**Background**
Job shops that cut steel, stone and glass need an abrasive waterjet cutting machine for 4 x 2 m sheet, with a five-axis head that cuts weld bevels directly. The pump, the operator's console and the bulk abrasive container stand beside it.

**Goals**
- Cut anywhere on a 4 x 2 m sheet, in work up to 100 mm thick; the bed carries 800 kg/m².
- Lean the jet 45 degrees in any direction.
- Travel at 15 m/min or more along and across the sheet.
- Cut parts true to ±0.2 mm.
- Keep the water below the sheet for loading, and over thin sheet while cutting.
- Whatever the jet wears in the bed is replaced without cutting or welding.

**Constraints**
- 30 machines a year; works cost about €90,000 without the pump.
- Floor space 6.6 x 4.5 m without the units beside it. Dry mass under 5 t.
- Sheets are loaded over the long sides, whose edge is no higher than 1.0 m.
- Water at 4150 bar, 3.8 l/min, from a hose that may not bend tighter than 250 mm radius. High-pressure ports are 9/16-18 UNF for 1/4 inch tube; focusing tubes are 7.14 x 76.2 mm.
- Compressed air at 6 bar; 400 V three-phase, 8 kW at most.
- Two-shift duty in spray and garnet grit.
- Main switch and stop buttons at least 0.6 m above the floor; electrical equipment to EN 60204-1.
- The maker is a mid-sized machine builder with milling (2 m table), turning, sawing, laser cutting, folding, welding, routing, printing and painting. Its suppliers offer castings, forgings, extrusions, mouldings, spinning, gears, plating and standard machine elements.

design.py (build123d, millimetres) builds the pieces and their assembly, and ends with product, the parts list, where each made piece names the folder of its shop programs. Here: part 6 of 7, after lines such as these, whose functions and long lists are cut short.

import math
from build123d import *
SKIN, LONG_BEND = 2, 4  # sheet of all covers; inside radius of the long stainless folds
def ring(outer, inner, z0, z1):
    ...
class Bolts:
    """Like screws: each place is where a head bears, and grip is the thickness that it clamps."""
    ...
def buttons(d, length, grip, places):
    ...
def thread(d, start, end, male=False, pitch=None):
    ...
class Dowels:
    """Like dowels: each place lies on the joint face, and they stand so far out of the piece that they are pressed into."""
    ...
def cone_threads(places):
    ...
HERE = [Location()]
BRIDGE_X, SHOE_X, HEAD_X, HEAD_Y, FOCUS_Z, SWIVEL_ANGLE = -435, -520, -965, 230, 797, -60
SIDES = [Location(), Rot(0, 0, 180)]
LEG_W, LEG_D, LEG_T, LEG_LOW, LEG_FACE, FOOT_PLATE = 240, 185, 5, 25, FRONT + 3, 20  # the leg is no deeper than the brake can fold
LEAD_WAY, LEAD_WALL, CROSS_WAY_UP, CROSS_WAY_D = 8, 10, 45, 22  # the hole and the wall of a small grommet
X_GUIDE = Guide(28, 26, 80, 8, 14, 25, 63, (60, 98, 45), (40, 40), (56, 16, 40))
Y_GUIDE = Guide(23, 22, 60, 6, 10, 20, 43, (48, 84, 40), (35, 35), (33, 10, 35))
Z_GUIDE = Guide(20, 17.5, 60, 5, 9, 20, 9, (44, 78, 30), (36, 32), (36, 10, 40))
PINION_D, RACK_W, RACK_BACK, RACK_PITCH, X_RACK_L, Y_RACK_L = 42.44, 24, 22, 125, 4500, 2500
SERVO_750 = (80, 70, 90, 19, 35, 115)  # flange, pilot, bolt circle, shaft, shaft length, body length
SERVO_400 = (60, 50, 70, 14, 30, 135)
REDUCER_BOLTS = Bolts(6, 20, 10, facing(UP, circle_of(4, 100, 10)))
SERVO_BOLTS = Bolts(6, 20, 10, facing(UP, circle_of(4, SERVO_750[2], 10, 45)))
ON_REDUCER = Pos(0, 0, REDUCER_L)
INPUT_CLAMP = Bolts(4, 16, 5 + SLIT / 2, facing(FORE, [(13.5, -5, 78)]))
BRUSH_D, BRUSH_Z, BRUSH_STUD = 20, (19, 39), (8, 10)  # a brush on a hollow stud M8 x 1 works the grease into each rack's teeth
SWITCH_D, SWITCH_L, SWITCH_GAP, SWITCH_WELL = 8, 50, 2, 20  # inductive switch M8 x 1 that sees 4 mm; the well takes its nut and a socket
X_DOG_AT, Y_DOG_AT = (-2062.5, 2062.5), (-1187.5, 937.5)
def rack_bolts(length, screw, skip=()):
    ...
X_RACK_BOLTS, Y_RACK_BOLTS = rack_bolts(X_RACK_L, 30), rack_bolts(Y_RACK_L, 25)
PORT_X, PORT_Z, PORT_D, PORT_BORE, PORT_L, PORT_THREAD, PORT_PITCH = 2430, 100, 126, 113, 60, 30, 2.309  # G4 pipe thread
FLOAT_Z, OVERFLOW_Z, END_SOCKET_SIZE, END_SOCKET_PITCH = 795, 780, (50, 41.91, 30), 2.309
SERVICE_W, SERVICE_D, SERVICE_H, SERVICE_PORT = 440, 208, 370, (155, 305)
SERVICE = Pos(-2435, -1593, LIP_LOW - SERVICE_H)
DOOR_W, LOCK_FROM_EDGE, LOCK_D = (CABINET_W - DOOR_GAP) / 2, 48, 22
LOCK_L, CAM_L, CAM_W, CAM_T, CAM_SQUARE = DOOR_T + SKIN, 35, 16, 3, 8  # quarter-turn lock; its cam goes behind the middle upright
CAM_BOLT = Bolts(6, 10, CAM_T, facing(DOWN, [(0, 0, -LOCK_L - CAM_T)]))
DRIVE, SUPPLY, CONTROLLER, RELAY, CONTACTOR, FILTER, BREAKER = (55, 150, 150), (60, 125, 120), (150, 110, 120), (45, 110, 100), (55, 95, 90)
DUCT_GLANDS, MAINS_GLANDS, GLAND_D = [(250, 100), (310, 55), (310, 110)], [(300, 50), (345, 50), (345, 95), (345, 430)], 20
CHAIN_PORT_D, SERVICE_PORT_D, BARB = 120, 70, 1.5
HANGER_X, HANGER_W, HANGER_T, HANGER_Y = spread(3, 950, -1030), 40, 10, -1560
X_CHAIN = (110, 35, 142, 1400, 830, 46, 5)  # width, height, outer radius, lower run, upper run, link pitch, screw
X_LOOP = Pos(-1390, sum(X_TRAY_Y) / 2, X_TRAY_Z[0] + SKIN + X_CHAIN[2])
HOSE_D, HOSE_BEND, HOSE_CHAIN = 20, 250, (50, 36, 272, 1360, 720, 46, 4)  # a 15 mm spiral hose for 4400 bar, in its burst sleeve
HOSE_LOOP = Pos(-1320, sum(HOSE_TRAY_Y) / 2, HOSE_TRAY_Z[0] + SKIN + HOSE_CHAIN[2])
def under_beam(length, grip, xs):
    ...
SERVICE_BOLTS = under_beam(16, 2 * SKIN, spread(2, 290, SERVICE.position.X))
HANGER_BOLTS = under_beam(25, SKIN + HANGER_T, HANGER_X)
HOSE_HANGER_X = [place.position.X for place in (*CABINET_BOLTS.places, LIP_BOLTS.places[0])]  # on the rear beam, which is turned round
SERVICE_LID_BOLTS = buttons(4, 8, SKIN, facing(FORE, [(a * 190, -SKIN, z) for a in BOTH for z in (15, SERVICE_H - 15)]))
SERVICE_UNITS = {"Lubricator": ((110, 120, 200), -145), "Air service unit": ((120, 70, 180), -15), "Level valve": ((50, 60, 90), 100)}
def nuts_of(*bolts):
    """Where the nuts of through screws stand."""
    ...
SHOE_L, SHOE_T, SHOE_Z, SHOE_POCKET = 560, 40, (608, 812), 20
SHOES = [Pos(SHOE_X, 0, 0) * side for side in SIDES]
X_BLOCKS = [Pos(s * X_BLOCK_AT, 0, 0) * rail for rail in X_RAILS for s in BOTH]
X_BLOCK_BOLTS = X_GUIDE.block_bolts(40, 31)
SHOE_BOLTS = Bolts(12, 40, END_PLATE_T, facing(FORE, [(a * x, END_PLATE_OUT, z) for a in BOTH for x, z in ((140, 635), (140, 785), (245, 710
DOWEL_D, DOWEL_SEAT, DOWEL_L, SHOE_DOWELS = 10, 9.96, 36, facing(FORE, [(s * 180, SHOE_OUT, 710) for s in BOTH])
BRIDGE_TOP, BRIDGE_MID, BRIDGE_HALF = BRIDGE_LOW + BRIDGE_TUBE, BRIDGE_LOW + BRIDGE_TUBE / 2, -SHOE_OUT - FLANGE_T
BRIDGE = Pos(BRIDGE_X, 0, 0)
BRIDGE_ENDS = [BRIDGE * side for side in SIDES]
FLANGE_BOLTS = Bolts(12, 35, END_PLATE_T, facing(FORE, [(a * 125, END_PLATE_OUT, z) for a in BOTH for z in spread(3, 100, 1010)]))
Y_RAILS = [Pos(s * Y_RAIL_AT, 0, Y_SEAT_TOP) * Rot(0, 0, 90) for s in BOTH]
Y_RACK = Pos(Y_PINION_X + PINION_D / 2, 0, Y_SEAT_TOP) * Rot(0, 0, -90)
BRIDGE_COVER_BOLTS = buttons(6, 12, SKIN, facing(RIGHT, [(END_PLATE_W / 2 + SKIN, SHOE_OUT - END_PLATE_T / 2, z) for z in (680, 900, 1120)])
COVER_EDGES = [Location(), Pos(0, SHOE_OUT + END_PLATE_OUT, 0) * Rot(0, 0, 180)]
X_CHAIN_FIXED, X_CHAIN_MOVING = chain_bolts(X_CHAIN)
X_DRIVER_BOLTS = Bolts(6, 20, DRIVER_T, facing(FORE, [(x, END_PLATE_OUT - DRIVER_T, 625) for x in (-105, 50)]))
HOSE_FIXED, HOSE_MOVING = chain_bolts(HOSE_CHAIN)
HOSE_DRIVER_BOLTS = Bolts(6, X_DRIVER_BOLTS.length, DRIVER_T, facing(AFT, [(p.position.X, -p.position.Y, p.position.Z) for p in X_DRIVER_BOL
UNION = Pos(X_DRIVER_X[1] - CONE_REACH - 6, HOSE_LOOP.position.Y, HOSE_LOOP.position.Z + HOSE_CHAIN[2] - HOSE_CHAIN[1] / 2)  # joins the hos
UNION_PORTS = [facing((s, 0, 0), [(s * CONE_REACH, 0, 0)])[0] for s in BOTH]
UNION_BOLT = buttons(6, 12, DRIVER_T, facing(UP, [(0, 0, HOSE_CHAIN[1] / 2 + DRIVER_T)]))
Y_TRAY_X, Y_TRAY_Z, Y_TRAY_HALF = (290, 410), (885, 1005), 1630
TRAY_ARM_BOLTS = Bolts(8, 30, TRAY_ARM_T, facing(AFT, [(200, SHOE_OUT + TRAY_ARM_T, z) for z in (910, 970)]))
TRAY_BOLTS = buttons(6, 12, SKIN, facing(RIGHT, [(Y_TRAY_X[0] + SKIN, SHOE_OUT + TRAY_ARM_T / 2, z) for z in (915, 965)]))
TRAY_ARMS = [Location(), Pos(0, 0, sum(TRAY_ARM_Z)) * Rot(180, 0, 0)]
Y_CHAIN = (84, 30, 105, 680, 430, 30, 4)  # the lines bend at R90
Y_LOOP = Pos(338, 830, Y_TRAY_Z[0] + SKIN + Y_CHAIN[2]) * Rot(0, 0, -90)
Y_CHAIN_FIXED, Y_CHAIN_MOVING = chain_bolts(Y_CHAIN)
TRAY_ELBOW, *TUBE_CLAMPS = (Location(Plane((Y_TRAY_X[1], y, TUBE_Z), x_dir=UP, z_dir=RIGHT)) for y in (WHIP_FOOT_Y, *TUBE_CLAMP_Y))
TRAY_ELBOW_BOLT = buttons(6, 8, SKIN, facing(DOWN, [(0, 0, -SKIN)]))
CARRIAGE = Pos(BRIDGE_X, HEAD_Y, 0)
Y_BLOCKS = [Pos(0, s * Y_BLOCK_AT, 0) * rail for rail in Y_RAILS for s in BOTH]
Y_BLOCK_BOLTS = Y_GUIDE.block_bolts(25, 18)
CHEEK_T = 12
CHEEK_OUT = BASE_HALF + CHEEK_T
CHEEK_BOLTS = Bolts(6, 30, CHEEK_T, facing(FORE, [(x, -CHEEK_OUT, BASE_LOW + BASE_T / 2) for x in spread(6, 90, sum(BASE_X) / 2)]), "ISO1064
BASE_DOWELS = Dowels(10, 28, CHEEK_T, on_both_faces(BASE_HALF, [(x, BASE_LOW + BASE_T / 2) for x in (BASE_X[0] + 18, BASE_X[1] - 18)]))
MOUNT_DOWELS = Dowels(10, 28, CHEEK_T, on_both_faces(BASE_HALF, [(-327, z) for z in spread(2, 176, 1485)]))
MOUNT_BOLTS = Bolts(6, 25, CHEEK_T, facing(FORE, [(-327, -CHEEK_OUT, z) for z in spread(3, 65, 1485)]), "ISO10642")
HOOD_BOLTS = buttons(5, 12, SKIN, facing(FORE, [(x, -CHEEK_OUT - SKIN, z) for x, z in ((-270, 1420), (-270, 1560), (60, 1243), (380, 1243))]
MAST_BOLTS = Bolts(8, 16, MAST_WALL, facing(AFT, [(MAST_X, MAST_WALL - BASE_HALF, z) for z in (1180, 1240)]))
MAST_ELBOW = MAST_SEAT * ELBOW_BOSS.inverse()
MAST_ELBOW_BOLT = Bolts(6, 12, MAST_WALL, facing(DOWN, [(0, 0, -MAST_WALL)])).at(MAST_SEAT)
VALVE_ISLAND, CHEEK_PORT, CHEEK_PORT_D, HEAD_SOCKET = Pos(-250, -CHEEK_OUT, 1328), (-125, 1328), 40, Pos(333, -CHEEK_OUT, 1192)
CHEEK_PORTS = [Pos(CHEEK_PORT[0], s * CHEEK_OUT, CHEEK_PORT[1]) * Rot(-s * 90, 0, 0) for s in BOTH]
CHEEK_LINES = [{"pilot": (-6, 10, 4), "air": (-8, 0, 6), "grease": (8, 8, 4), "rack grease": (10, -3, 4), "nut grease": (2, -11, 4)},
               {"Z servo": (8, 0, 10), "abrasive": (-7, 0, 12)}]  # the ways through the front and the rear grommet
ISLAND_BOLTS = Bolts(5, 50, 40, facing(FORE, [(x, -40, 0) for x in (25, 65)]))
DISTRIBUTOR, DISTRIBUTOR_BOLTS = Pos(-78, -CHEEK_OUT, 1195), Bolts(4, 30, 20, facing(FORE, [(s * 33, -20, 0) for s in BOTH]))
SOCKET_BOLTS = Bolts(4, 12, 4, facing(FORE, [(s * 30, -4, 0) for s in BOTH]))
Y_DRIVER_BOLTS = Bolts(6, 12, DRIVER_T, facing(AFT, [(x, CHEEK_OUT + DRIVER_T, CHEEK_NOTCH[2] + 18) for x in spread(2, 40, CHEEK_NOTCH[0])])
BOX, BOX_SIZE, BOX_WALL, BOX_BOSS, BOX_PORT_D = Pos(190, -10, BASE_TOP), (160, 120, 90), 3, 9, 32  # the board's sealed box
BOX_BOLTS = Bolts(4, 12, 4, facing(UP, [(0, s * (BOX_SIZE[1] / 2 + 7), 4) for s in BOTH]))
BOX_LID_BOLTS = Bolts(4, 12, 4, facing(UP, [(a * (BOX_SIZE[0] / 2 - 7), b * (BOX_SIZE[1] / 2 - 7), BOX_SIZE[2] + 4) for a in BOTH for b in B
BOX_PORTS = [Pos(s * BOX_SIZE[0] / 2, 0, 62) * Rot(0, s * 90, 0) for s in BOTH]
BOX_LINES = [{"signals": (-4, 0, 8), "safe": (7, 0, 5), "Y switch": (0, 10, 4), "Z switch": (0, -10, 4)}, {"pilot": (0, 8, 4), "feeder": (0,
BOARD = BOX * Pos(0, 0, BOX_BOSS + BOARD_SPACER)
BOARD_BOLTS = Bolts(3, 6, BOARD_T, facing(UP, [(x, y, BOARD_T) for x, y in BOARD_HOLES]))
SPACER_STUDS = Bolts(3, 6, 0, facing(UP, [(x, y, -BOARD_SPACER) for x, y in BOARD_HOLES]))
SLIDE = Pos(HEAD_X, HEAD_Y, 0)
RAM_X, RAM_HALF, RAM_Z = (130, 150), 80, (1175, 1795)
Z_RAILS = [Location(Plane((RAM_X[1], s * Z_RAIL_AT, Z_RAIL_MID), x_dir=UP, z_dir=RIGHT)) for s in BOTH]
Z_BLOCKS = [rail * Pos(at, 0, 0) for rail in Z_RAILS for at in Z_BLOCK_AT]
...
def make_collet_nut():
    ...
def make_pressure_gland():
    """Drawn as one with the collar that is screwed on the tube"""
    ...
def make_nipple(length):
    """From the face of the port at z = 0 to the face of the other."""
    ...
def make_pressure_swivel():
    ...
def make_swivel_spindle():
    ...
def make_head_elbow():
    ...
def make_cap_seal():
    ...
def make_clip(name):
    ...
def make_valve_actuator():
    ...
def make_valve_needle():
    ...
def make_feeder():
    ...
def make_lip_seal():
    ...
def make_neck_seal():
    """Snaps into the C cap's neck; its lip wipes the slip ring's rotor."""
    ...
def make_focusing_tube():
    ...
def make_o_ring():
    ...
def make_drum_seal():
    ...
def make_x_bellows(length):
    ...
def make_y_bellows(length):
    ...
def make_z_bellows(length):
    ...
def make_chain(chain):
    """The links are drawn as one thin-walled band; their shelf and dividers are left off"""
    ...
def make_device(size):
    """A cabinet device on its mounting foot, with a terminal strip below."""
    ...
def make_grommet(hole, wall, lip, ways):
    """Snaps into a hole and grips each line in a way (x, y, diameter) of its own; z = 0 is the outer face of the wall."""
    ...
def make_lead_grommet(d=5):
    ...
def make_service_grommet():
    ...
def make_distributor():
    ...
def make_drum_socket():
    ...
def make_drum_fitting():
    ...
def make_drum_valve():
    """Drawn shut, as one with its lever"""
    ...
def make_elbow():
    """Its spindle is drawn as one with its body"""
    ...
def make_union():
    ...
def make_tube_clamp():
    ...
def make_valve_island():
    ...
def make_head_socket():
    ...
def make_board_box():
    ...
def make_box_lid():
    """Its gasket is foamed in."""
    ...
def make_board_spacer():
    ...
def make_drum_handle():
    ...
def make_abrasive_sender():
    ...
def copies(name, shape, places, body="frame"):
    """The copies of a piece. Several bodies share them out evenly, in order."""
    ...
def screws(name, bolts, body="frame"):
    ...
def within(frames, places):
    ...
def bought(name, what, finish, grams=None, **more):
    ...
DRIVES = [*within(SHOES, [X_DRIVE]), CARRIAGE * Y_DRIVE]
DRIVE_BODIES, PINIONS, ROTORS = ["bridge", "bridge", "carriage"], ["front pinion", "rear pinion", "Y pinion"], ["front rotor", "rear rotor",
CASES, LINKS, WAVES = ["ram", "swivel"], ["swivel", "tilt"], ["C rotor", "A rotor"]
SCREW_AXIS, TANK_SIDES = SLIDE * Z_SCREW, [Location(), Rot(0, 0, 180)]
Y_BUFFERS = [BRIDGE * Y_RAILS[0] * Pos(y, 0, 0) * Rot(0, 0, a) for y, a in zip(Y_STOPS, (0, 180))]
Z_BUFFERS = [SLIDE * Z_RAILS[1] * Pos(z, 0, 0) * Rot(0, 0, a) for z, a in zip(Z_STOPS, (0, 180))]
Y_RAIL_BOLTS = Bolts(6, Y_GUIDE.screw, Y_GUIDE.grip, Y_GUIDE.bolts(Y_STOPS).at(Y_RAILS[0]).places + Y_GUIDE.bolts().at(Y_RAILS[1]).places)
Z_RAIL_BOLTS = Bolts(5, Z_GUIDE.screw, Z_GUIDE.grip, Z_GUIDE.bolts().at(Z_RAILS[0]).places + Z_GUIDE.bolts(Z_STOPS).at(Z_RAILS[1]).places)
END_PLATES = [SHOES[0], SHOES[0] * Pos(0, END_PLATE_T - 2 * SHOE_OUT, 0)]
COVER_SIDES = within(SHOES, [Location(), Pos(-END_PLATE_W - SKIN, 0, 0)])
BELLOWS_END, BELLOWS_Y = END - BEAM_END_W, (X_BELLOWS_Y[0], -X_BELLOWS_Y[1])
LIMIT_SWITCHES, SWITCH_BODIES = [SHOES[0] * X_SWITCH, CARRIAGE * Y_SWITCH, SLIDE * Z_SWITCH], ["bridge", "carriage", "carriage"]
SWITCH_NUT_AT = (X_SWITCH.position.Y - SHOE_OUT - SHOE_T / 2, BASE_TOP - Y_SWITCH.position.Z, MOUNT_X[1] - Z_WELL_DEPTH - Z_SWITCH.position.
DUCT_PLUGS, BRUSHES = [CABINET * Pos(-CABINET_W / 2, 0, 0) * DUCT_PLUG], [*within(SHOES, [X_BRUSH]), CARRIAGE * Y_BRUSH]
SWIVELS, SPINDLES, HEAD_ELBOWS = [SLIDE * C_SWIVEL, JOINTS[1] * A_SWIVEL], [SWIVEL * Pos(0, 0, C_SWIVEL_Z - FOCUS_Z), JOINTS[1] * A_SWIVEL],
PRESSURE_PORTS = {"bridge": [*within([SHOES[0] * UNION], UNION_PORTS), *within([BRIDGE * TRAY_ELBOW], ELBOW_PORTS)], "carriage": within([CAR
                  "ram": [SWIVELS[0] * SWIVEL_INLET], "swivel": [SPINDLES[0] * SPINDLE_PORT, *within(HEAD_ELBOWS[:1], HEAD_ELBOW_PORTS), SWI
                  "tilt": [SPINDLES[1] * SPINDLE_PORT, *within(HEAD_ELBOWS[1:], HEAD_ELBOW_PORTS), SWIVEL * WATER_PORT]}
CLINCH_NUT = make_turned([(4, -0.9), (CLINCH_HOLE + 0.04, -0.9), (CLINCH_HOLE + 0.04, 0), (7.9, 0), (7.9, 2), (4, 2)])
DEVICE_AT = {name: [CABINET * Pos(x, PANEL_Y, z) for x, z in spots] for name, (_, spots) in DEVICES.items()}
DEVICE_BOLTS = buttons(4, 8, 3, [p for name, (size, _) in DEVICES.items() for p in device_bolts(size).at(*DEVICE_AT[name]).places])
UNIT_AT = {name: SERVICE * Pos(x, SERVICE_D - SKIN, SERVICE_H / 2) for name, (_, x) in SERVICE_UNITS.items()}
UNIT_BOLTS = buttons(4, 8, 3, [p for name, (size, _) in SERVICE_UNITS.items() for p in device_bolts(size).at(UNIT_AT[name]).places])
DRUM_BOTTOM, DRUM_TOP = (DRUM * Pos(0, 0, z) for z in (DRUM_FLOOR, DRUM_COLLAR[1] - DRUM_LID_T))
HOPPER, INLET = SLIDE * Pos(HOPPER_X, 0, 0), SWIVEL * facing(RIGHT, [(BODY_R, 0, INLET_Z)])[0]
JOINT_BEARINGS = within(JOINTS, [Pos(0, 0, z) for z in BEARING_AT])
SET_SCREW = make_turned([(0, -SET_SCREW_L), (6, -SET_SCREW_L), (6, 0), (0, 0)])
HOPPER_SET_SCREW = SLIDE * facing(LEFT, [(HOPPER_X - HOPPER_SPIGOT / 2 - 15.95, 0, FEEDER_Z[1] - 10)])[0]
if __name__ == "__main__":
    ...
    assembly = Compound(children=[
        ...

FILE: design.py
        *copies("Safety relay", make_device(RELAY), DEVICE_AT["Safety relay"]),  # Safety relay
        *copies("Mains filter", make_device(FILTER), DEVICE_AT["Mains filter"]),  # Mains filter
        *copies("Contactor", make_device(CONTACTOR), DEVICE_AT["Contactor"]),  # Contactor
        *copies("Logic supply", make_device(SUPPLY), DEVICE_AT["Logic supply"]),  # Logic supply
        *copies("Head supply", make_device(SUPPLY), DEVICE_AT["Head supply"]),  # Head supply
        *screws("Device screw", DEVICE_BOLTS),  # Device screw
        *copies("Service shell", make_service_shell(), [SERVICE]),  # Service shell
        *copies("Service side", make_service_side(), [SERVICE * Pos(-SERVICE_W / 2, 0, 0)]),  # Service side
        *copies("Service port side", make_service_port_side(), [SERVICE * Pos(SERVICE_W / 2 - SKIN, 0, 0)]),  # Service port side
        *copies("Service grommet", make_service_grommet(), [SERVICE * Pos(SERVICE_W / 2, *SERVICE_PORT) * Rot(0, 90, 0)]),  # Service grommet
        *copies("Service clinch nut", CLINCH_NUT, SERVICE_LID_BOLTS.at(SERVICE).clinch_nuts() + UNIT_BOLTS.clinch_nuts()),  # Service clinch nut
        *copies("Service lid", make_service_lid(), [SERVICE]),  # Service lid
        *screws("Service lid screw", SERVICE_LID_BOLTS.at(SERVICE)),  # Service lid screw
        *screws("Service box screw", SERVICE_BOLTS),  # Service box screw
        *copies("Lubricator", make_device(SERVICE_UNITS["Lubricator"][0]), [UNIT_AT["Lubricator"]]),  # Lubricator
        *copies("Air service unit", make_device(SERVICE_UNITS["Air service unit"][0]), [UNIT_AT["Air service unit"]]),  # Air service unit
        *copies("Level valve", make_device(SERVICE_UNITS["Level valve"][0]), [UNIT_AT["Level valve"]]),  # Level valve
        *screws("Service unit screw", UNIT_BOLTS),  # Service unit screw
        *copies("X tray", make_x_tray(), HERE),  # X tray
        *copies("Tray hanger", make_tray_hanger(), [Pos(x, 0, 0) for x in HANGER_X]),  # Tray hanger
        *copies("Hose tray", make_hose_tray(), HERE),  # Hose tray
        *copies("Hose hanger", make_hose_hanger(), [SIDES[1] * Pos(x, 0, 0) for x in HOSE_HANGER_X]),  # Hose hanger
        *screws("Hanger screw", Bolts(8, 25, HANGER_BOLTS.grip, HANGER_BOLTS.places + under_beam(25, HANGER_BOLTS.grip, HOSE_HANGER_X).at(SIDES[1]).places)),  # Hanger screw
        *copies("X block", make_guide_block(X_GUIDE, X_BLOCK_BOLTS), within(SHOES, X_BLOCKS), "bridge"),  # X block
        *copies("Bridge shoe", make_bridge_shoe(), SHOES, "bridge"),  # Bridge shoe
        *screws("X block screw", X_BLOCK_BOLTS.at(*X_BLOCKS).at(*SHOES), "bridge"),  # X block screw
        *copies("Shoe dowel", make_dowel(Dowels(DOWEL_D, DOWEL_L, DOWEL_L / 2, HERE)), within(SHOES, SHOE_DOWELS), "bridge"),  # Shoe dowel
        *copies("End plate", make_end_plate(), END_PLATES, "bridge"),  # End plate
        *screws("Shoe screw", SHOE_BOLTS.at(*SHOES), "bridge"),  # Shoe screw
        *copies("Bridge beam", make_bridge_beam(), [BRIDGE], "bridge"),  # Bridge beam
        *copies("Bridge flange", make_bridge_flange(), BRIDGE_ENDS, "bridge"),  # Bridge flange
        *screws("Flange screw", FLANGE_BOLTS.at(*BRIDGE_ENDS), "bridge"),  # Flange screw
        *copies("Y seat", make_y_seat(), [BRIDGE], "bridge"),  # Y seat
        *copies("Y bedding", make_y_bedding(), [BRIDGE], "bridge"),  # Y bedding
        *copies("Y rail", make_rail(Y_GUIDE), within([BRIDGE], Y_RAILS), "bridge"),  # Y rail

        *screws("Y rail screw", Y_RAIL_BOLTS.at(BRIDGE), "bridge"),  # Y rail screw
        *copies("Y buffer", make_buffer(Y_GUIDE), Y_BUFFERS, "bridge"),  # Y buffer
        *screws("Y buffer screw", Y_GUIDE.buffer_bolt().at(*Y_BUFFERS), "bridge"),  # Y buffer screw
        *copies("Y rack", make_rack(Y_RACK_L, Y_RACK_BOLTS), [BRIDGE * Y_RACK], "bridge"),  # Y rack
        *screws("Y rack screw", rack_bolts(Y_RACK_L, 25, Y_DOG_AT).at(BRIDGE * Y_RACK), "bridge"),  # Y rack screw
        *copies("Reducer", make_reducer_case(), DRIVES, DRIVE_BODIES),  # Reducer
        *copies("Reducer output", make_reducer_output(), DRIVES, PINIONS),  # Reducer output
        *copies("Reducer input", make_reducer_input(), DRIVES, ROTORS),  # Reducer input
        *screws("Input screw", INPUT_CLAMP.at(*DRIVES), ROTORS),  # Input screw
        *copies("Pinion", make_pinion(), DRIVES, PINIONS),  # Pinion
        *screws("Reducer screw", REDUCER_BOLTS.at(*DRIVES), DRIVE_BODIES),  # Reducer screw
        *copies("Servo", make_servo_case(SERVO_750, SERVO_BOLTS), within(DRIVES, [ON_REDUCER]), DRIVE_BODIES),  # Servo
        *copies("Servo rotor", make_servo_rotor(SERVO_750), within(DRIVES, [ON_REDUCER]), ROTORS),  # Servo rotor
        *screws("Servo screw", SERVO_BOLTS.at(ON_REDUCER).at(*DRIVES), DRIVE_BODIES),  # Servo screw
        *copies("Limit switch", make_turned([(0, 0), (SWITCH_D, 0), (SWITCH_D, SWITCH_L), (0, SWITCH_L)]), LIMIT_SWITCHES, SWITCH_BODIES),  # Limit switch
        *copies("Switch nut", make_nut(13, SWITCH_D, 4), [switch * Pos(0, 0, at) for switch, at in zip(LIMIT_SWITCHES, SWITCH_NUT_AT)], SWITCH_BODIES),  # Switch nut
        *copies("Rack brush", make_rack_brush(), BRUSHES, DRIVE_BODIES),  # Rack brush
        *copies("Bridge cover", make_bridge_cover(), SHOES, "bridge"),  # Bridge cover
        *copies("Bridge cover side", make_bridge_cover_side(), COVER_SIDES, "bridge"),  # Bridge cover side
        *screws("Bridge cover screw", BRIDGE_COVER_BOLTS.at(*COVER_EDGES).at(*SHOES), "bridge"),  # Bridge cover screw
        *copies("X chain driver", make_x_chain_driver(), SHOES[:1], "bridge"),  # X chain driver
        *screws("X driver screw", X_DRIVER_BOLTS.at(SHOES[0]), "bridge"),  # X driver screw
        *copies("Hose driver", make_hose_driver(), SHOES[:1], "bridge"),  # Hose driver
        *screws("Hose driver screw", HOSE_DRIVER_BOLTS.at(SHOES[0]), "bridge"),  # Hose driver screw
        *copies("Pressure union", make_union(), [SHOES[0] * UNION], "bridge"),  # Pressure union
        *screws("Union screw", UNION_BOLT.at(SHOES[0] * UNION), "bridge"),  # Union screw
        *copies("Tray arm", make_tray_arm(), within([BRIDGE], TRAY_ARMS), "bridge"),  # Tray arm
        *screws("Tray arm screw", TRAY_ARM_BOLTS.at(*TRAY_ARMS).at(BRIDGE), "bridge"),  # Tray arm screw
        *copies("Y tray", make_y_tray(), [BRIDGE], "bridge"),  # Y tray
        *copies("Y tray end", make_y_tray_end(), [BRIDGE * Pos(0, y, 0) for y in (SKIN - Y_TRAY_HALF, Y_TRAY_HALF)], "bridge"),  # Y tray end
        *screws("Y tray screw", TRAY_BOLTS.at(*TRAY_ARMS).at(BRIDGE), "bridge"),  # Y tray screw
        *copies("Pressure elbow", make_elbow(), [BRIDGE * TRAY_ELBOW, CARRIAGE * MAST_ELBOW], ["bridge", "carriage"]),  # Pressure elbow
        *copies("Tube clamp", make_tube_clamp(), within([BRIDGE], TUBE_CLAMPS), "bridge"),  # Tube clamp
        *screws("Elbow screw", TRAY_ELBOW_BOLT.at(TRAY_ELBOW, *TUBE_CLAMPS).at(BRIDGE), "bridge"),  # Elbow screw
        *copies("Y block", make_guide_block(Y_GUIDE, Y_BLOCK_BOLTS), within([CARRIAGE], Y_BLOCKS), "carriage"),  # Y block
        *copies("Carriage base", make_carriage_base(), [CARRIAGE], "carriage"),  # Carriage base
        *screws("Y block screw", Y_BLOCK_BOLTS.at(*Y_BLOCKS).at(CARRIAGE), "carriage"),  # Y block screw
        *copies("Carriage cheek", make_carriage_cheek(), [CARRIAGE], "carriage"),  # Carriage cheek
        *copies("Rear cheek", make_rear_cheek(), [CARRIAGE], "carriage"),  # Rear cheek
        *copies("Cheek dowel", make_dowel(BASE_DOWELS), within([CARRIAGE], BASE_DOWELS.places + MOUNT_DOWELS.places), "carriage"),  # Cheek dowel
        *screws("Cheek screw", both_faces(CHEEK_BOLTS).at(CARRIAGE), "carriage"),  # Cheek screw
        *copies("Front grommet", make_grommet(CHEEK_PORT_D, CHEEK_T, BARB, CHEEK_LINES[0].values()), [CARRIAGE * CHEEK_PORTS[0]], "carriage"),  # Front grommet
        *copies("Rear grommet", make_grommet(CHEEK_PORT_D, CHEEK_T, BARB, CHEEK_LINES[1].values()), [CARRIAGE * CHEEK_PORTS[1]], "carriage"),  # Rear grommet
        *copies("Z mount", make_z_mount(), [SLIDE], "carriage"),  # Z mount
        *screws("Z mount screw", both_faces(MOUNT_BOLTS).at(CARRIAGE), "carriage"),  # Z mount screw
        *copies("Hood", make_hood(), [CARRIAGE], "carriage"),  # Hood
        *copies("Hood face", make_hood_face(), [CARRIAGE, CARRIAGE * Pos(0, 2 * CHEEK_OUT + SKIN, 0)], "carriage"),  # Hood face
        *screws("Hood screw", both_faces(HOOD_BOLTS).at(CARRIAGE), "carriage"),  # Hood screw
        *copies("Mast", make_mast(), [CARRIAGE], "carriage"),  # Mast
        *screws("Mast screw", MAST_BOLTS.at(CARRIAGE), "carriage"),  # Mast screw
        *screws("Mast elbow screw", MAST_ELBOW_BOLT.at(CARRIAGE), "carriage"),  # Mast elbow screw
        *copies("Valve island", make_valve_island(), [CARRIAGE * VALVE_ISLAND], "carriage"),  # Valve island
        *screws("Island screw", ISLAND_BOLTS.at(CARRIAGE * VALVE_ISLAND), "carriage"),  # Island screw
        *copies("Head socket", make_head_socket(), [CARRIAGE * HEAD_SOCKET], "carriage"),  # Head socket
        *screws("Socket screw", SOCKET_BOLTS.at(CARRIAGE * HEAD_SOCKET), "carriage"),  # Socket screw
        *copies("Grease distributor", make_distributor(), [CARRIAGE * DISTRIBUTOR], "carriage"),  # Grease distributor
        *screws("Distributor screw", DISTRIBUTOR_BOLTS.at(CARRIAGE * DISTRIBUTOR), "carriage"),  # Distributor screw
        *copies("Y chain driver", make_y_chain_driver(), [CARRIAGE], "carriage"),  # Y chain driver
        *screws("Y driver screw", Y_DRIVER_BOLTS.at(CARRIAGE), "carriage"),  # Y driver screw
        *copies("Board box", make_board_box(), [CARRIAGE * BOX], "carriage"),  # Board box
        *screws("Box screw", BOX_BOLTS.at(CARRIAGE * BOX), "carriage"),  # Box screw
        *copies("Box lid", make_box_lid(), [CARRIAGE * BOX], "carriage"),  # Box lid
        *screws("Box lid screw", BOX_LID_BOLTS.at(CARRIAGE * BOX), "carriage"),  # Box lid screw
        *copies("Signal grommet", make_grommet(BOX_PORT_D, BOX_WALL, BARB, BOX_LINES[0].values()), [CARRIAGE * BOX * BOX_PORTS[0]], "carriage"),  # Signal grommet
        *copies("Load grommet", make_grommet(BOX_PORT_D, BOX_WALL, BARB, BOX_LINES[1].values()), [CARRIAGE * BOX * BOX_PORTS[1]], "carriage"),  # Load grommet
        *copies("Board spacer", make_board_spacer(), SPACER_STUDS.at(CARRIAGE * BOARD).places, "carriage"),  # Board spacer
        *copies("Valve board", make_valve_board(), [CARRIAGE * BOARD], "carriage"),  # Valve board
        *screws("Board screw", BOARD_BOLTS.at(CARRIAGE * BOARD), "carriage"),  # Board screw
        *copies("Z block", make_guide_block(Z_GUIDE, Z_BLOCK_BOLTS), within([SLIDE], Z_BLOCKS), "carriage"),  # Z block
        *screws("Z block screw", Z_BLOCK_BOLTS.at(*Z_BLOCKS).at(SLIDE), "carriage"),  # Z block screw
        *copies("Nut bracket", make_nut_bracket(), [SCREW_AXIS], "carriage"),  # Nut bracket
        *screws("Nut bracket screw", NUT_BRACKET_BOLTS.at(SLIDE), "carriage"),  # Nut bracket screw
        *copies("Ball nut", make_ball_nut(), [SCREW_AXIS], "carriage"),  # Ball nut
        *screws("Ball nut screw", NUT_BOLTS.at(SCREW_AXIS), "carriage"),  # Ball nut screw
        *copies("Ram", make_ram(), [SLIDE], "ram"),  # Ram
        *copies("Z rail", make_rail(Z_GUIDE), within([SLIDE], Z_RAILS), "ram"),  # Z rail
        *screws("Z rail screw", Z_RAIL_BOLTS.at(SLIDE), "ram"),  # Z rail screw
        *copies("Z buffer", make_buffer(Z_GUIDE), Z_BUFFERS, "ram"),  # Z buffer
        *screws("Z buffer screw", Z_GUIDE.buffer_bolt().at(*Z_BUFFERS), "ram"),  # Z buffer screw
        *copies("Bearing block", make_bearing_block(), [SCREW_AXIS], "ram"),  # Bearing block
        *screws("Bearing block screw", BEARING_BLOCK_BOLTS.at(SLIDE), "ram"),  # Bearing block screw
        *copies("Thrust outer ring", make_turned(ring(THRUST_D, 20.1, THRUST_Z, THRUST_Z + THRUST_W)), [SCREW_AXIS], "ram"),  # Thrust outer ring
        *copies("Thrust inner ring", make_turned(ring(20, 12, THRUST_Z, THRUST_Z + THRUST_W)), [SCREW_AXIS], "Z screw"),  # Thrust inner ring
        *copies("Bearing cap", make_bearing_cap(), [SCREW_AXIS], "ram"),  # Bearing cap
        *screws("Bearing cap screw", THRUST_CAP_BOLTS.at(SCREW_AXIS), "ram"),  # Bearing cap screw
        *copies("Ball screw", make_ball_screw(), [SCREW_AXIS], "Z screw"),  # Ball screw
        *copies("Lock nut", make_nut(17, 12, 8), [SCREW_AXIS * Pos(0, 0, THRUST_Z + THRUST_W)], "Z screw"),  # Lock nut
        *copies("Coupling", make_coupling(), [SCREW_AXIS], "Z screw"),  # Coupling
        *screws("Coupling screw", COUPLING_BOLTS.at(SCREW_AXIS), "Z screw"),  # Coupling screw
        *copies("Z servo", make_servo_case(SERVO_400, Z_MOTOR_BOLTS), [SLIDE * Z_MOTOR], "ram"),  # Z servo
        *copies("Z servo rotor", make_servo_rotor(SERVO_400), [SLIDE * Z_MOTOR], "Z screw"),  # Z servo rotor
        *screws("Z servo screw", Z_MOTOR_BOLTS.at(SLIDE * Z_MOTOR), "ram"),  # Z servo screw
        *copies("Ram cover", make_ram_cover(), [SLIDE], "ram"),  # Ram cover
        *screws("Ram cover screw", both_faces(RAM_COVER_BOLTS).at(SLIDE), "ram"),  # Ram cover screw
        *copies("Bellows plate", make_bellows_plate(), [SLIDE], "ram"),  # Bellows plate
        *screws("Bellows plate screw", both_faces(BELLOWS_PLATE_BOLTS).at(SLIDE), "ram"),  # Bellows plate screw
        *copies("Swivel bracket", make_swivel_bracket(), [SLIDE], "ram"),  # Swivel bracket
        *screws("Bracket screw", BRACKET_BOLTS.at(SLIDE), "ram"),  # Bracket screw
        *copies("Ram dog", make_ram_dog(), within([SLIDE], Z_DOGS), "ram"),  # Ram dog
        *screws("Ram dog screw", Z_DOG_BOLT.at(*Z_DOGS).at(SLIDE), "ram"),  # Ram dog screw
        *copies("Conduit clip", make_clip("Conduit clip"), [SLIDE * CLIPS["Conduit clip"][2]], "ram"),  # Conduit clip
        *copies("Hose clip", make_clip("Hose clip"), [SLIDE * CLIPS["Hose clip"][2]], "ram"),  # Hose clip
        *copies("Tube clip", make_clip("Tube clip"), [SLIDE * CLIPS["Tube clip"][2]], "ram"),  # Tube clip
        *copies("Z apron", make_z_apron(), [SLIDE, SLIDE * Pos(0, 2 * RAM_HALF + APRON_T, 0)], "ram"),  # Z apron
        *copies("Apron back", make_apron_back(), [SLIDE], "ram"),  # Apron back
        *screws("Apron screw", buttons(5, 12, APRON_T, both_faces(APRON_BOLTS).places + both_faces(APRON_TAIL_BOLTS).places).at(SLIDE), "ram"),  # Apron screw
        *copies("Abrasive feeder", make_feeder(), [SLIDE], "ram"),  # Abrasive feeder
        *screws("Feeder screw", FEEDER_BOLTS.at(SLIDE), "ram"),  # Feeder screw
        *copies("Hopper base", make_hopper_base(), [HOPPER], "ram"),  # Hopper base
        *copies("Hopper tube", make_hopper_tube(), [HOPPER], "ram"),  # Hopper tube
        *copies("Hopper lid", make_hopper_lid(), [HOPPER], "ram"),  # Hopper lid
        *copies("Hopper O-ring", make_o_ring(), [HOPPER], "ram"),  # Hopper O-ring
        *screws("Hopper lid screw", HOPPER_LID_BOLTS.at(HOPPER), "ram"),  # Hopper lid screw
        *copies("Hopper set screw", SET_SCREW, [HOPPER_SET_SCREW], "ram"),  # Hopper set screw
        *copies("Head plate", make_head_plate(), [SLIDE], "ram"),  # Head plate
        *screws("Head plate screw", HEAD_PLATE_BOLTS.at(SLIDE), "ram"),  # Head plate screw
        *copies("Joint housing", make_joint_housing(), JOINTS, CASES),  # Joint housing
        *screws("Housing screw", HOUSING_BOLTS.at(*JOINTS), CASES),  # Housing screw
        *copies("Circular spline", make_wave_case(), JOINTS, CASES),  # Circular spline
        *copies("Flexspline", make_wave_output(), OUTPUTS, LINKS),  # Flexspline
        *copies("Wave generator", make_turned(ring(49.9, WAVE_BORE, 27, 38)), JOINTS, WAVES),  # Wave generator
        *screws("Spline screw", WAVE_BOLTS.at(*JOINTS), CASES),  # Spline screw
        *copies("Lip seal", make_lip_seal(), JOINTS, CASES),  # Lip seal
        *copies("Rotor shaft", make_rotor_shaft(), JOINTS, WAVES),  # Rotor shaft
        *copies("Joint bearing outer", make_turned(ring(BEARING_D, 28.9, 0, BEARING_W)), JOINT_BEARINGS, CASES),  # Joint bearing outer
        *copies("Joint bearing inner", make_turned(ring(28.8, JOURNAL_D, 0, BEARING_W)), JOINT_BEARINGS, WAVES),  # Joint bearing inner
        *copies("Stator", make_turned(ring(STATOR_D - JOINT_PLAY, 45, 54, 78)), JOINTS, CASES),  # Stator
        *copies("Rotor", make_turned(ring(44, 28 + JOINT_PLAY, 56, 76)), JOINTS, WAVES),  # Rotor
        *copies("Rear plate", make_rear_plate(), JOINTS, CASES),  # Rear plate
        *screws("Rear plate screw", REAR_BOLTS.at(*JOINTS), CASES),  # Rear plate screw
        *copies("Lead grommet", make_lead_grommet(), within(JOINTS, [Pos(*LEAD_HOLE[:2], REAR_PLATE_TOP)]), CASES),  # Lead grommet
        *copies("Encoder ring", make_turned(ring(40, JOURNAL_D + JOINT_PLAY, 92, 97)), JOINTS, WAVES),  # Encoder ring
        *copies("Output ring", make_turned(ring(40, SLEEVE_D + JOINT_PLAY, *OUTPUT_RING_Z)), OUTPUTS, LINKS),  # Output ring
        *copies("Encoder reader", make_encoder_reader(), JOINTS, CASES),  # Encoder reader
        *screws("Reader screw", READER_BOLTS.at(*JOINTS), CASES),  # Reader screw
        *copies("C cap", make_c_cap(), JOINTS[:1], "ram"),  # C cap
        *screws("C cap screw", C_CAP_BOLTS.at(JOINTS[0]), "ram"),  # C cap screw
        *copies("Neck seal", make_neck_seal(), [JOINTS[0] * Pos(0, 0, C_CAP_TOP + NECK_H)], "ram"),  # Neck seal
        *copies("Air grommet", make_lead_grommet(4), [JOINTS[0] * AIR_WAY], "ram"),  # Air grommet
        *copies("Bore sleeve", make_bore_sleeve(), OUTPUTS, LINKS),  # Bore sleeve
        *copies("Slip ring", make_slip_ring(), JOINTS[:1], "ram"),  # Slip ring
        *copies("Slip ring rotor", make_slip_ring_rotor(), OUTPUTS[:1], "swivel"),  # Slip ring rotor
        *screws("Slip ring screw", RING_BOLT.at(JOINTS[0]), "ram"),  # Slip ring screw
        *copies("Short post", make_short_post(), [JOINTS[0] * Pos(*POST_AT, REAR_PLATE_TOP), HEAD_ELBOWS[1] * Pos(*POST_AT, 0)], ["ram", "tilt"]),  # Short post
        *copies("C post", make_c_post(), [HEAD_ELBOWS[0] * Pos(*POST_AT, 0)], "swivel"),  # C post
        *copies("A post", make_a_post(), [JOINTS[1] * Pos(*POST_AT, REAR_PLATE_TOP)], "swivel"),  # A post
        *copies("Pressure swivel", make_pressure_swivel(), SWIVELS, CASES),  # Pressure swivel
        *copies("Swivel spindle", make_swivel_spindle(), SPINDLES, LINKS),  # Swivel spindle
        *copies("C nipple", make_nipple(C_NIPPLE_L), HEAD_ELBOWS[:1], "swivel"),  # C nipple
        *copies("A nipple", make_nipple(A_NIPPLE_L), HEAD_ELBOWS[1:], "tilt"),  # A nipple
        *copies("Head elbow", make_head_elbow(), HEAD_ELBOWS, LINKS),  # Head elbow
        *screws("Swivel screw", SWIVEL_BOLT.at(*SWIVELS), CASES),  # Swivel screw
        *screws("C post screw", C_POST_BOLTS.at(HEAD_ELBOWS[0]), "swivel"),  # C post screw
        *screws("Arm post screw", ARM_POST_BOLT.at(HEAD_ELBOWS[1]), "tilt"),  # Arm post screw
        *copies("Port grommet", make_lead_grommet(), [JOINTS[1] * A_PORT], "swivel"),  # Port grommet
        *copies("Post grommet", make_grommet(POST_WAY, CAP_WALL, 1, [(0, 0, POST_D - 0.2)]), [JOINTS[1] * Pos(*POST_AT, A_CAP_TOP)], "swivel"),  # Post grommet
        *copies("Cap seal", make_cap_seal(), JOINTS[1:], "swivel"),  # Cap seal
        *copies("Cap insert", make_turned(ring(INSERT_D, 4, -INSERT_L, 0)), within(JOINTS[1:], CAP_INSERTS), "swivel"),  # Cap insert
        *copies("Swivel cover", make_swivel_cover(), JOINTS[1:], "swivel"),  # Swivel cover
        *screws("Swivel cover screw", SWIVEL_COVER_BOLTS.at(JOINTS[1]), "swivel"),  # Swivel cover screw
        *copies("A cap", make_a_cap(), JOINTS[1:], "swivel"),  # A cap
        *screws("A cap screw", A_CAP_BOLTS.at(JOINTS[1]), "swivel"),  # A cap screw
        *screws("Output screw", OUTPUT_BOLTS.at(*OUTPUTS), LINKS),  # Output screw
        *copies("Swivel hub", make_swivel_hub(), [SWIVEL], "swivel"),  # Swivel hub
        *copies("Swivel cheek", make_swivel_cheek(), [SWIVEL, SWIVEL * Pos(0, 2 * FORK_HALF + FORK_T, 0)], "swivel"),  # Swivel cheek
        *screws("Hub screw", both_faces(HUB_BOLTS).at(SWIVEL), "swivel"),  # Hub screw
        *copies("Tilt plate", make_tilt_plate(), [TILT], "swivel"),  # Tilt plate
        *screws("Tilt plate screw", both_faces(TILT_PLATE_BOLTS).at(TILT), "swivel"),  # Tilt plate screw
        *copies("Head dowel", make_dowel(HUB_DOWELS), HUB_DOWELS.at(SWIVEL).places + TILT_DOWELS.at(TILT).places, "swivel"),  # Head dowel
        *copies("Stop pin", make_dowel(A_STOPS), A_STOPS.at(TILT).places, "swivel"),  # Stop pin
        *copies("Valve dowel", make_dowel(VALVE_DOWELS), VALVE_DOWELS.at(SWIVEL).places, "tilt"),  # Valve dowel
        *copies("Tilt arm", make_tilt_arm(), [TILT], "tilt"),  # Tilt arm
        *copies("Jet valve", make_valve_body(), [SWIVEL], "tilt"),  # Jet valve
        *copies("Pressure gland", make_pressure_gland(), sum(PRESSURE_PORTS.values(), []), [body for body, ports in PRESSURE_PORTS.items() for _ in ports]),  # Pressure gland
        *copies("Valve actuator", make_valve_actuator(), [SWIVEL], "tilt"),  # Valve actuator
        *copies("Valve needle", make_valve_needle(), [SWIVEL], "needle"),  # Valve needle
        *screws("Valve screw", VALVE_BOLTS.at(SWIVEL), "tilt"),  # Valve screw
        *copies("Nozzle tube", make_nozzle_tube(), [SWIVEL], "tilt"),  # Nozzle tube
        *copies("Orifice", make_orifice(), [SWIVEL], "tilt"),  # Orifice
        *copies("Mixing chamber", make_mixing_chamber(), [SWIVEL], "tilt"),  # Mixing chamber
        *copies("Mixing body", make_mixing_body(), [SWIVEL], "tilt"),  # Mixing body
        *copies("Focusing tube", make_focusing_tube(), [SWIVEL * Pos(0, 0, STAND_OFF)], "tilt"),  # Focusing tube
        *copies("Collet", make_collet(), [SWIVEL], "tilt"),  # Collet
        *copies("Collet nut", make_collet_nut(), [SWIVEL], "tilt"),  # Collet nut
        *copies("Abrasive inlet", make_turned([(3.4, -8), (4.5, -8), (4.5, -6), (6, -6), (6, 0), (10, 0), (10, 18), (6, 18), (6, 6), (3.4, 6)]), [INLET], "tilt"),  # Abrasive inlet

        *copies("Guard lid", make_guard_lid(), [SLIDE * LID], "ram"),  # Guard lid
        *screws("Guard lid screw", LID_BOLTS.at(SLIDE), "ram"),  # Guard lid screw
        *copies("Guard curtain", make_guard_curtain(), [SLIDE], "ram"),  # Guard curtain
        *screws("Curtain screw", CURTAIN_BOLTS.at(SLIDE), "ram"),  # Curtain screw
        *copies("Curtain nut", make_nut(7, 4, 3.2), [SLIDE * p * Pos(0, 0, -CURTAIN_BOLTS.grip - 3.23) for p in CURTAIN_BOLTS.places], "ram"),  # Curtain nut
        *copies("Drum shell", make_drum_shell(), [DRUM]),  # Drum shell
        *copies("Drum collar", make_drum_collar(), [DRUM]),  # Drum collar
        *copies("Drum disc", make_drum_disc(), [DRUM_TOP]),  # Drum disc
        *copies("Drum floor", make_drum_floor(), [DRUM_BOTTOM]),  # Drum floor
        *copies("Drum seal", make_drum_seal(), [DRUM]),  # Drum seal
        *copies("Drum socket", make_drum_socket(), within([DRUM], DRUM_SOCKETS)),  # Drum socket
        *copies("Drum fitting", make_drum_fitting(), [DRUM * DRUM_SOCKETS[0]]),  # Drum fitting
        *copies("Drum valve", make_drum_valve(), [DRUM * DRUM_SOCKETS[1]]),  # Drum valve
        *copies("Drum handle", make_drum_handle(), [DRUM_TOP * Pos(0, 0, DRUM_LID_T)]),  # Drum handle
        *copies("Abrasive sender", make_abrasive_sender(), [DRUM_BOTTOM]),  # Abrasive sender
        *screws("Sender screw", SENDER_BOLTS.at(DRUM_BOTTOM)),  # Sender screw
        *screws("Handle screw", DRUM_HANDLE_BOLTS.at(DRUM_TOP)),  # Handle screw
        *copies("Mains plug", make_turned([(0, 0), (30, 0), (60, 50), (60, 100), (72, 100), (72, 110), (57, 110), (57, 150), (0, 150)]), [MAINS_PLUG]),  # Mains plug
        *copies("X chain", make_chain(X_CHAIN), [X_LOOP]),  # X chain
        *screws("X chain screw", buttons(5, 10, 0, X_CHAIN_FIXED.places + X_CHAIN_MOVING.places).at(X_LOOP), ["frame", "bridge"]),  # X chain screw
        *copies("X chain nut", make_nut(8, 5, 4.7), within([X_LOOP], nuts_of(X_CHAIN_FIXED, X_CHAIN_MOVING)), ["frame", "bridge"]),  # X chain nut
        *copies("Hose chain", make_chain(HOSE_CHAIN), [HOSE_LOOP]),  # Hose chain
        *screws("Hose chain screw", buttons(4, 8, 0, HOSE_FIXED.places + HOSE_MOVING.places).at(HOSE_LOOP), ["frame", "bridge"]),  # Hose chain screw
        *copies("Hose chain nut", make_nut(7, 4, 3.2), within([HOSE_LOOP], nuts_of(HOSE_FIXED, HOSE_MOVING)), ["frame", "bridge"]),  # Hose chain nut
        *copies("Y chain", make_chain(Y_CHAIN), [BRIDGE * Y_LOOP], "bridge"),  # Y chain
        *screws("Y chain screw", buttons(4, 8, 0, Y_CHAIN_FIXED.places + Y_CHAIN_MOVING.places).at(BRIDGE * Y_LOOP), ["bridge", "carriage"]),  # Y chain screw
        *copies("Y chain nut", make_nut(7, 4, 3.2), within([BRIDGE * Y_LOOP], nuts_of(Y_CHAIN_FIXED, Y_CHAIN_MOVING)), ["bridge", "carriage"]),  # Y chain nut
        *copies("X bellows left", make_x_bellows(BELLOWS_END + SHOE_X - SHOE_L / 2), [Pos(-BELLOWS_END, y, 0) for y in BELLOWS_Y]),  # X bellows left
        *copies("X bellows right", make_x_bellows(BELLOWS_END - SHOE_X - SHOE_L / 2), [Pos(SHOE_X + SHOE_L / 2, y, 0) for y in BELLOWS_Y]),  # X bellows right
        *copies("Y bellows front", make_y_bellows(BRIDGE_HALF + HEAD_Y - CHEEK_OUT), [BRIDGE * Pos(0, -BRIDGE_HALF, 0)], "bridge"),  # Y bellows front
        *copies("Y bellows rear", make_y_bellows(BRIDGE_HALF - HEAD_Y - CHEEK_OUT), [CARRIAGE * Pos(0, CHEEK_OUT, 0)], "bridge"),  # Y bellows rear
        *copies("Z bellows upper", make_z_bellows(BELLOWS_PLATE_Z[0] - MOUNT_Z[1]), [SLIDE * Pos(0, 0, MOUNT_Z[1])], "carriage"),  # Z bellows upper
        *copies("Z bellows lower", make_z_bellows(MOUNT_Z[0] - RAM_Z[0]), [SLIDE * Pos(0, 0, RAM_Z[0])], "carriage"),  # Z bellows lower
    ])

    S235, DC01, STAINLESS, ALU, BENT_ALU = "mild steel S235", "steel DC01", "stainless steel 304", "aluminium 6061-T6", "aluminium 5052-H32"
    GREY, PALE, ORANGE, RED, BLACK, DARK = "#b4b8ba paint", "#d6dce0 paint", "#f04a0c paint", "#d2361e paint", "#1c1c1e paint", "#34363a paint"
    BRUSHED, STEEL, ANODISED = "stainless steel", "steel", "aluminium"
    MADE = [
        (S235, GREY, ["Side beam", "Lower seat", "Upper seat", "Leg", "Leg plate", "Beam end", "Post", "Post plate", "Cross beam", "Cross plate", "Bridge beam", "Bridge flange",
                      "Y seat", "End plate", "Cabinet spacer"]),
        (S235, BLACK, ["Skid", "Tank floor", "Tank side", "Tank end", "Weir", "Chamber roof", "Tank rib", "Bed pad", "Bed foot", "Bed post", "Bearer", "Slat carrier", "Stop lug", "Hatch frame", "Hatch",
                       "Liner hook", "Carrier cleat", "Overflow end"]),
        ("wear steel 450 HB", STEEL, ["Liner", "Bearer shield"]), (DC01, "#e8c010 paint", ["Button plate"]),
        (S235, "#8c979e paint", ["Drum shell", "Drum floor"]), (DC01, "#8c979e paint", ["Drum collar", "Drum disc"]),
        ("galvanised steel DX51D", "zinc steel", ["Short slat", "Long slat"]), (S235, "zinc steel", ["Rack dog", "Ram dog", "Side fence", "End fence", "Fence strut", "Work clamp"]),
        (STAINLESS, BRUSHED, ["Right cap", "Left cap", "Lip", "End cover", "Chamber cover", "Stop bar", "X tray", "Tray hanger", "X chain driver", "Y tray", "Y tray end",
                              "Y chain driver", "Cross shim", "Glide plate", "Bore sleeve", "Hose tray", "Hose hanger", "Hose driver"]),
        (DC01, ORANGE, ["Cabinet shell", "Cabinet left side", "Cabinet right side", "Cabinet upright", "Mounting plate", "Duct", "Duct face", "Cabinet door"]),
        (DC01, GREY, ["Service shell", "Service side", "Service port side", "Service lid"]),
        (DC01, PALE, ["Bridge cover", "Bridge cover side", "Hood", "Hood face"]),
        (ALU, ANODISED, ["Bridge shoe", "Tray arm", "Carriage base", "Carriage cheek", "Rear cheek", "Z mount", "Mast", "Ram", "Nut bracket", "Bearing block", "Bearing cap", "Head plate",
                         "Rear plate", "Tilt arm", "Hopper base", "Hopper lid", "C post", "Short post", "Bellows plate", "Swivel bracket"]),
        (ALU, BLACK, ["Swivel hub", "Swivel cheek", "Tilt plate"]),
        (ALU, RED, ["Joint housing"]),
        (BENT_ALU, PALE, ["Ram cover"]), (BENT_ALU, DARK, ["Z apron", "Apron back"]), (BENT_ALU, ANODISED, ["Guard lid"]),
        ("alloy steel 42CrMo4", STEEL, ["Rotor shaft"]), ("stainless steel 316", BRUSHED, ["Mixing body"]),
        ("PA12", RED, ["C cap", "A cap", "Swivel cover"]), ("PET", "#c4b99e plastic", ["Guard curtain"]), ("acrylic", "#c48a84 plastic", ["Hopper tube"]), ("FR4", "green", ["Valve board"]),
    ]
    RACK_SET, PLANETARY = "helical rack and pinion set, module 2, 20 teeth", "planetary reducer size 80, 10:1, under 3 arcmin"
    BIG_SERVO, Z_SERVO = "AC servo motor 400 V 750 W, 2.4 N m, with multi-turn absolute encoder", "AC servo motor 400 V 400 W, 1.27 N m, with absolute encoder and 24 V brake"
    BALL_SET, THRUST_PAIR = "stainless ball screw 16 x 5 with flanged nut", "stainless angular contact ball bearing pair 7001 DB"
    WAVE_SET, TORQUE_MOTOR = "strain wave reducer size 20, 100:1, hollow, with crossed roller bearing", "frameless servo motor 70 mm, 48 V 200 W, 0.7 N m"
    JET_VALVE = "pneumatic cylinder with needle valve, 4150 bar, spring closed"
    SWIVEL_UNIT, SLIP_RING = "high-pressure swivel 4150 bar, 90 degrees, ports 9/16-18 UNF for 1/4 inch tube", "hollow-shaft slip ring, 8 ways of 15 A and one air passage"
    SOCKET_THREAD, DRUM_THREAD = ([thread(d, (0, 0, length / 3), (0, 0, length), True, pitch)] for (_, d, length), pitch in ((END_SOCKET_SIZE, END_SOCKET_PITCH),
                                                                                                                            (DRUM_SOCKET, DRUM_SOCKET_PITCH)))
    PANEL_THREAD = {"threads": [thread(LOCK_D, (0, 0, 0), (0, 0, -16), True, 1.5)]}
    BLOCK_THREAD = {"threads": [thread(LOCK_D, (0, 0, -8), (0, 0, -17), pitch=1.5)]}
    FOOT_THREAD = {"threads": [thread(20, (0, 0, LEG_LOW), (0, 0, 80), True)]}
    HINGE, LOCK, GREASED = "surface hinge 48 x 40, 180 degrees", "quarter-turn lock M22 with detent", "with seals and long-term lubricator"
    BELLOWS = {"material": "fabric", "flexible": True}
    BOUGHT = [
        bought("Leg foot", "levelling foot M20, 150 mm, with lock nut", "blackened steel", 1000, **FOOT_THREAD),
        bought("Post foot", "levelling foot M20, 70 mm, with lock nut", "blackened steel", 400, **FOOT_THREAD),
        bought("Weir strip", "edge trim profile", "black rubber", material="rubber EPDM"),
        bought("Level valve", "solenoid air valve 24 V 8 W, shut without current, throttled to 500 l/min at 6 bar", "black plastic", 550),
        bought("Vent valve", "direct-lift solenoid angle valve G1 1/4, Kv 10, 24 V 18 W, shut without current, IP68", "brass", 1500, threads=SOCKET_THREAD),
        bought("Relief valve", "relief valve M22, opens at 0.15 bar", "brass", 120, **PANEL_THREAD), bought("Hatch gasket", "flat gasket 480 x 680 x 3", "black rubber", material="rubber EPDM"),
        bought("End socket", "welding socket G1 1/4 x 30", BLACK, material=S235, threads=[{**SOCKET_THREAD[0], "male": False}]),
        bought("Overflow", "hose elbow G1 1/4 for a 32 mm hose", "dark grey plastic", material="PP", threads=SOCKET_THREAD),
        bought("Float switch", "float switch G1 1/4, 24 V", "dark grey plastic", material="PP", threads=SOCKET_THREAD),
        bought("Drum socket", "welding socket G3/8 with saddle", "#8c979e paint", material=S235, threads=[{**DRUM_THREAD[0], "male": False}]),
        bought("Drum fitting", "push-in fitting G3/8 for a 6 mm hose", BRUSHED, threads=DRUM_THREAD), bought("Drum valve", "ball valve G3/8 with lever", BRUSHED, threads=DRUM_THREAD),
        bought("Roof nipple", "welding nipple for a 10 mm hose", BLACK, material=S235), bought("Drain gasket", "flat gasket 113 x 126 x 3", "black rubber", material="rubber EPDM"),
        bought("Drain port", "welding socket G4 x 60", BLACK, material=S235, threads=[thread(PORT_BORE, (0, 0, PORT_L), (0, 0, 10), pitch=PORT_PITCH)]),
        bought("Drain cap", "screw plug G4", "dark grey plastic", material="PP", threads=[thread(PORT_BORE, (0, 0, PORT_L), (0, 0, PORT_L - PORT_THREAD), True, PORT_PITCH)]),
        bought("Workpiece", "plate being cut", "#9a4a4a plastic", material="PVC", prop=True), bought("Blank", "plate to be cut", ANODISED, material=ALU, prop=True),
        bought("Offcut", "strip of plate", "#8c8c7c paint", material=ALU, prop=True), bought("Clamp screw", "ISO4026 M6x16", BRUSHED),
        bought("X rail", "profile rail size 30", STEEL, 22500), bought("Y rail", "profile rail size 25", STEEL, 8300), bought("Z rail", "profile rail size 20", STEEL, 1190),
        *[bought(f"{name} bedding", "steel-filled epoxy levelling resin, poured against a master bar", "#4a4c50 plastic", grams, material="epoxy resin")
          for name, grams in (("Lower", 1450), ("Upper", 2900), ("Y", 1800))],
        bought("X block", f"ball guide block size 30 {GREASED}", STEEL, 880, threads=X_BLOCK_BOLTS.threads()),
        bought("Y block", f"ball guide block size 25 {GREASED}", STEEL, 510, threads=Y_BLOCK_BOLTS.threads()),
        bought("Z block", f"ball guide block size 20 {GREASED}", STEEL, 300, threads=Z_BLOCK_BOLTS.threads()),
        *[bought(f"{axis} buffer", f"rail end stop with polyurethane pad, size {size}", "black plastic", material="steel C45") for axis, size in zip("XYZ", (30, 25, 20))],
        bought("X rack", RACK_SET, "blackened steel", 18000), bought("Y rack", RACK_SET, "blackened steel", 9000), bought("Pinion", RACK_SET, STEEL, 200),
        bought("Reducer", PLANETARY, ANODISED, 2000, threads=SERVO_BOLTS.at(ON_REDUCER).threads()), bought("Reducer output", PLANETARY, STEEL, 700),
        bought("Reducer input", PLANETARY, STEEL, 200, threads=INPUT_CLAMP.threads(9)),
        bought("Servo", BIG_SERVO, BLACK, 1900), bought("Servo rotor", BIG_SERVO, STEEL, 800), bought("Z servo", Z_SERVO, BLACK, 1300), bought("Z servo rotor", Z_SERVO, STEEL, 500),
        bought("Limit switch", "inductive proximity switch M8x1, 24 V", "brass", 20, threads=[thread(SWITCH_D, (0, 0, 0), (0, 0, SWITCH_L), True, 1)]),
        bought("Switch nut", "thin nut M8x1", "brass", threads=[thread(SWITCH_D, (0, 0, 0), (0, 0, 4), pitch=1)]),
        bought("Shoe dowel", f"dowel pin {DOWEL_D} m6 x {DOWEL_L}", STEEL),
        *[bought(name, f"stainless dowel pin {pins.d} m6 x {pins.length}", BRUSHED)
          for name, pins in (("Cheek dowel", BASE_DOWELS), ("Head dowel", HUB_DOWELS), ("Valve dowel", VALVE_DOWELS), ("Stop pin", A_STOPS))],
        bought("Rack brush", "lubricating brush 20 mm on a hollow stud M8x1", "black plastic", 25, threads=[thread(BRUSH_STUD[0], (0, 0, 0), (0, 0, -BRUSH_STUD[1]), True, 1)]),
        bought("Door hinge", HINGE, "black paint", 30), bought("Hinge leaf", HINGE, "black paint", 20), bought("Door seal", "foam seal strip 12 x 25", "black rubber", material="foam"),
        *[bought(f"{name} clinch nut", "self-clinching nut M4, knurled", "zinc steel", threads=[thread(4, (0, 0, -0.9), (0, 0, 2))]) for name in ("Door", "Side", "Service")],
        bought("Lock", LOCK, "black plastic", 45, **PANEL_THREAD), bought("Lock spindle", LOCK, "black plastic", 25, threads=CAM_BOLT.at(Pos(0, 0, -CAM_T)).threads(12)),
        bought("Lock cam", "lock cam 35 mm with ramps, square 8", "zinc steel"), bought("Duct plug", "blanking plug M22", "nickel", 20, **PANEL_THREAD),
        bought("Cover plug", "blanking plug M22", "black plastic", 10, **PANEL_THREAD),
        bought("Earth stud", "welded earth stud M6 with nut", "zinc steel", material=S235),
        bought("Main switch", "enclosed lockable main switch 400 V 32 A, three poles, IP65", "dark grey plastic", 450),
        bought("Stop button", "latching mushroom head M22", "red plastic", 30, **PANEL_THREAD),
        bought("Button block", "emergency stop switch 24 V, two contacts", "black plastic", 30, **BLOCK_THREAD),
        bought("Cable gland", "cable gland M20x1.5 with reducing seal, 5 to 14 mm", "grey plastic", material="PA6", threads=[thread(GLAND_D, (0, 0, 0), (0, 0, -9), True, 1.5)]),
        bought("Gland nut", "gland nut M20x1.5", "brass", threads=[thread(GLAND_D, (0, 0, 0), (0, 0, 5), pitch=1.5)]),
        bought("Panel nut", "panel nut M22x1.5", "zinc steel", threads=[thread(LOCK_D, (0, 0, 0), (0, 0, 5), pitch=1.5)]),
        bought("Cabinet foot", "levelling foot M8, 50 mm, with lock nut", "blackened steel", 90, threads=[thread(8, (0, 0, 20), (0, 0, 34), True)]),
        bought("Cabinet foot nut", "ISO4032 M8", BRUSHED),
        bought("Servo drive", "servo drive 400 V 1 kW, 9 A peak, with safe torque off and brake output", "dark grey plastic", 1300),
        bought("Head drive", "servo drive 48 V 400 W, 15 A peak, with safe torque off", "dark grey plastic", 900),
        bought("Breaker", "circuit breaker 400 V 16 A, three poles and neutral", "grey plastic", 450),
        bought("Controller", "motion controller 24 V 30 W with fieldbus I/O", "grey plastic", 1200),
        bought("Safety relay", "two-channel safety relay 24 V 3 W, eight safety contacts", "yellow plastic", 300), bought("Mains filter", "mains filter 400 V 16 A", ANODISED, 1000),
        bought("Contactor", "contactor 400 V 25 A, 24 V coil", "grey plastic", 500), bought("Logic supply", "power supply 24 V 240 W, fused and current-limited", ANODISED, 900),
        bought("Head supply", "power supply 48 V 480 W, fused and current-limited", ANODISED, 1100),
        bought("Filter fan", "filter fan 24 V 6 W, 60 m3/h", "grey plastic", 450), bought("Outlet filter", "outlet filter 150 x 150", "grey plastic", 180),
        *[bought(f"{name} grommet", f"rubber grommet for a {hole} mm hole", "black rubber", material="rubber EPDM")
          for name, hole in (("Chain", CHAIN_PORT_D), ("Service", SERVICE_PORT_D), ("Front", CHEEK_PORT_D), ("Rear", CHEEK_PORT_D), ("Lead", LEAD_WAY), ("Port", LEAD_WAY),
                             ("Beam", LEAD_WAY), ("Air", LEAD_WAY), ("Post", POST_WAY), ("Signal", BOX_PORT_D), ("Load", BOX_PORT_D))],
        bought("Neck seal", "wiper grommet for a 24 mm shaft", "black rubber", material="rubber NBR"),
        bought("Cap seal", "rotary shaft seal 20 x 28 x 6", "black rubber", material="rubber NBR"), bought("Hopper O-ring", "O-ring 60 x 2.5", "black rubber", material="rubber NBR"),
        bought("Cap insert", "knurled threaded insert M4", "brass", threads=[thread(4, (0, 0, 0), (0, 0, -INSERT_L))]),
        bought("Board box", "die-cast enclosure 160 x 120 x 90, IP66", "grey paint", material="aluminium A380",
               threads=[*BOX_LID_BOLTS.threads(), *SPACER_STUDS.at(BOARD).within(BOX).threads(7)]),
        bought("Box lid", "lid of the enclosure 160 x 120, with its gasket", "grey paint", material="aluminium A380"),
        *[bought(name, f"pipe clip {d} mm on a stand-off M6", "black plastic", material=STAINLESS, threads=[thread(6, (0, 0, 0), (0, 0, -CLIP_STUDS.length), True)])
          for name, (d, _, _) in CLIPS.items()],
        bought("Pressure swivel", SWIVEL_UNIT, BRUSHED, 230, threads=cone_threads([SWIVEL_INLET])), bought("Swivel spindle", SWIVEL_UNIT, BRUSHED, 50, threads=cone_threads([SPINDLE_PORT])),
        bought("Head elbow", "high-pressure elbow 4150 bar, ports 9/16-18 UNF", BRUSHED, 240, threads=cone_threads(HEAD_ELBOW_PORTS)),
        bought("Pressure union", "high-pressure coupling 4150 bar, ports 9/16-18 UNF", BRUSHED, 240, threads=[*cone_threads(UNION_PORTS), *UNION_BOLT.threads()]),
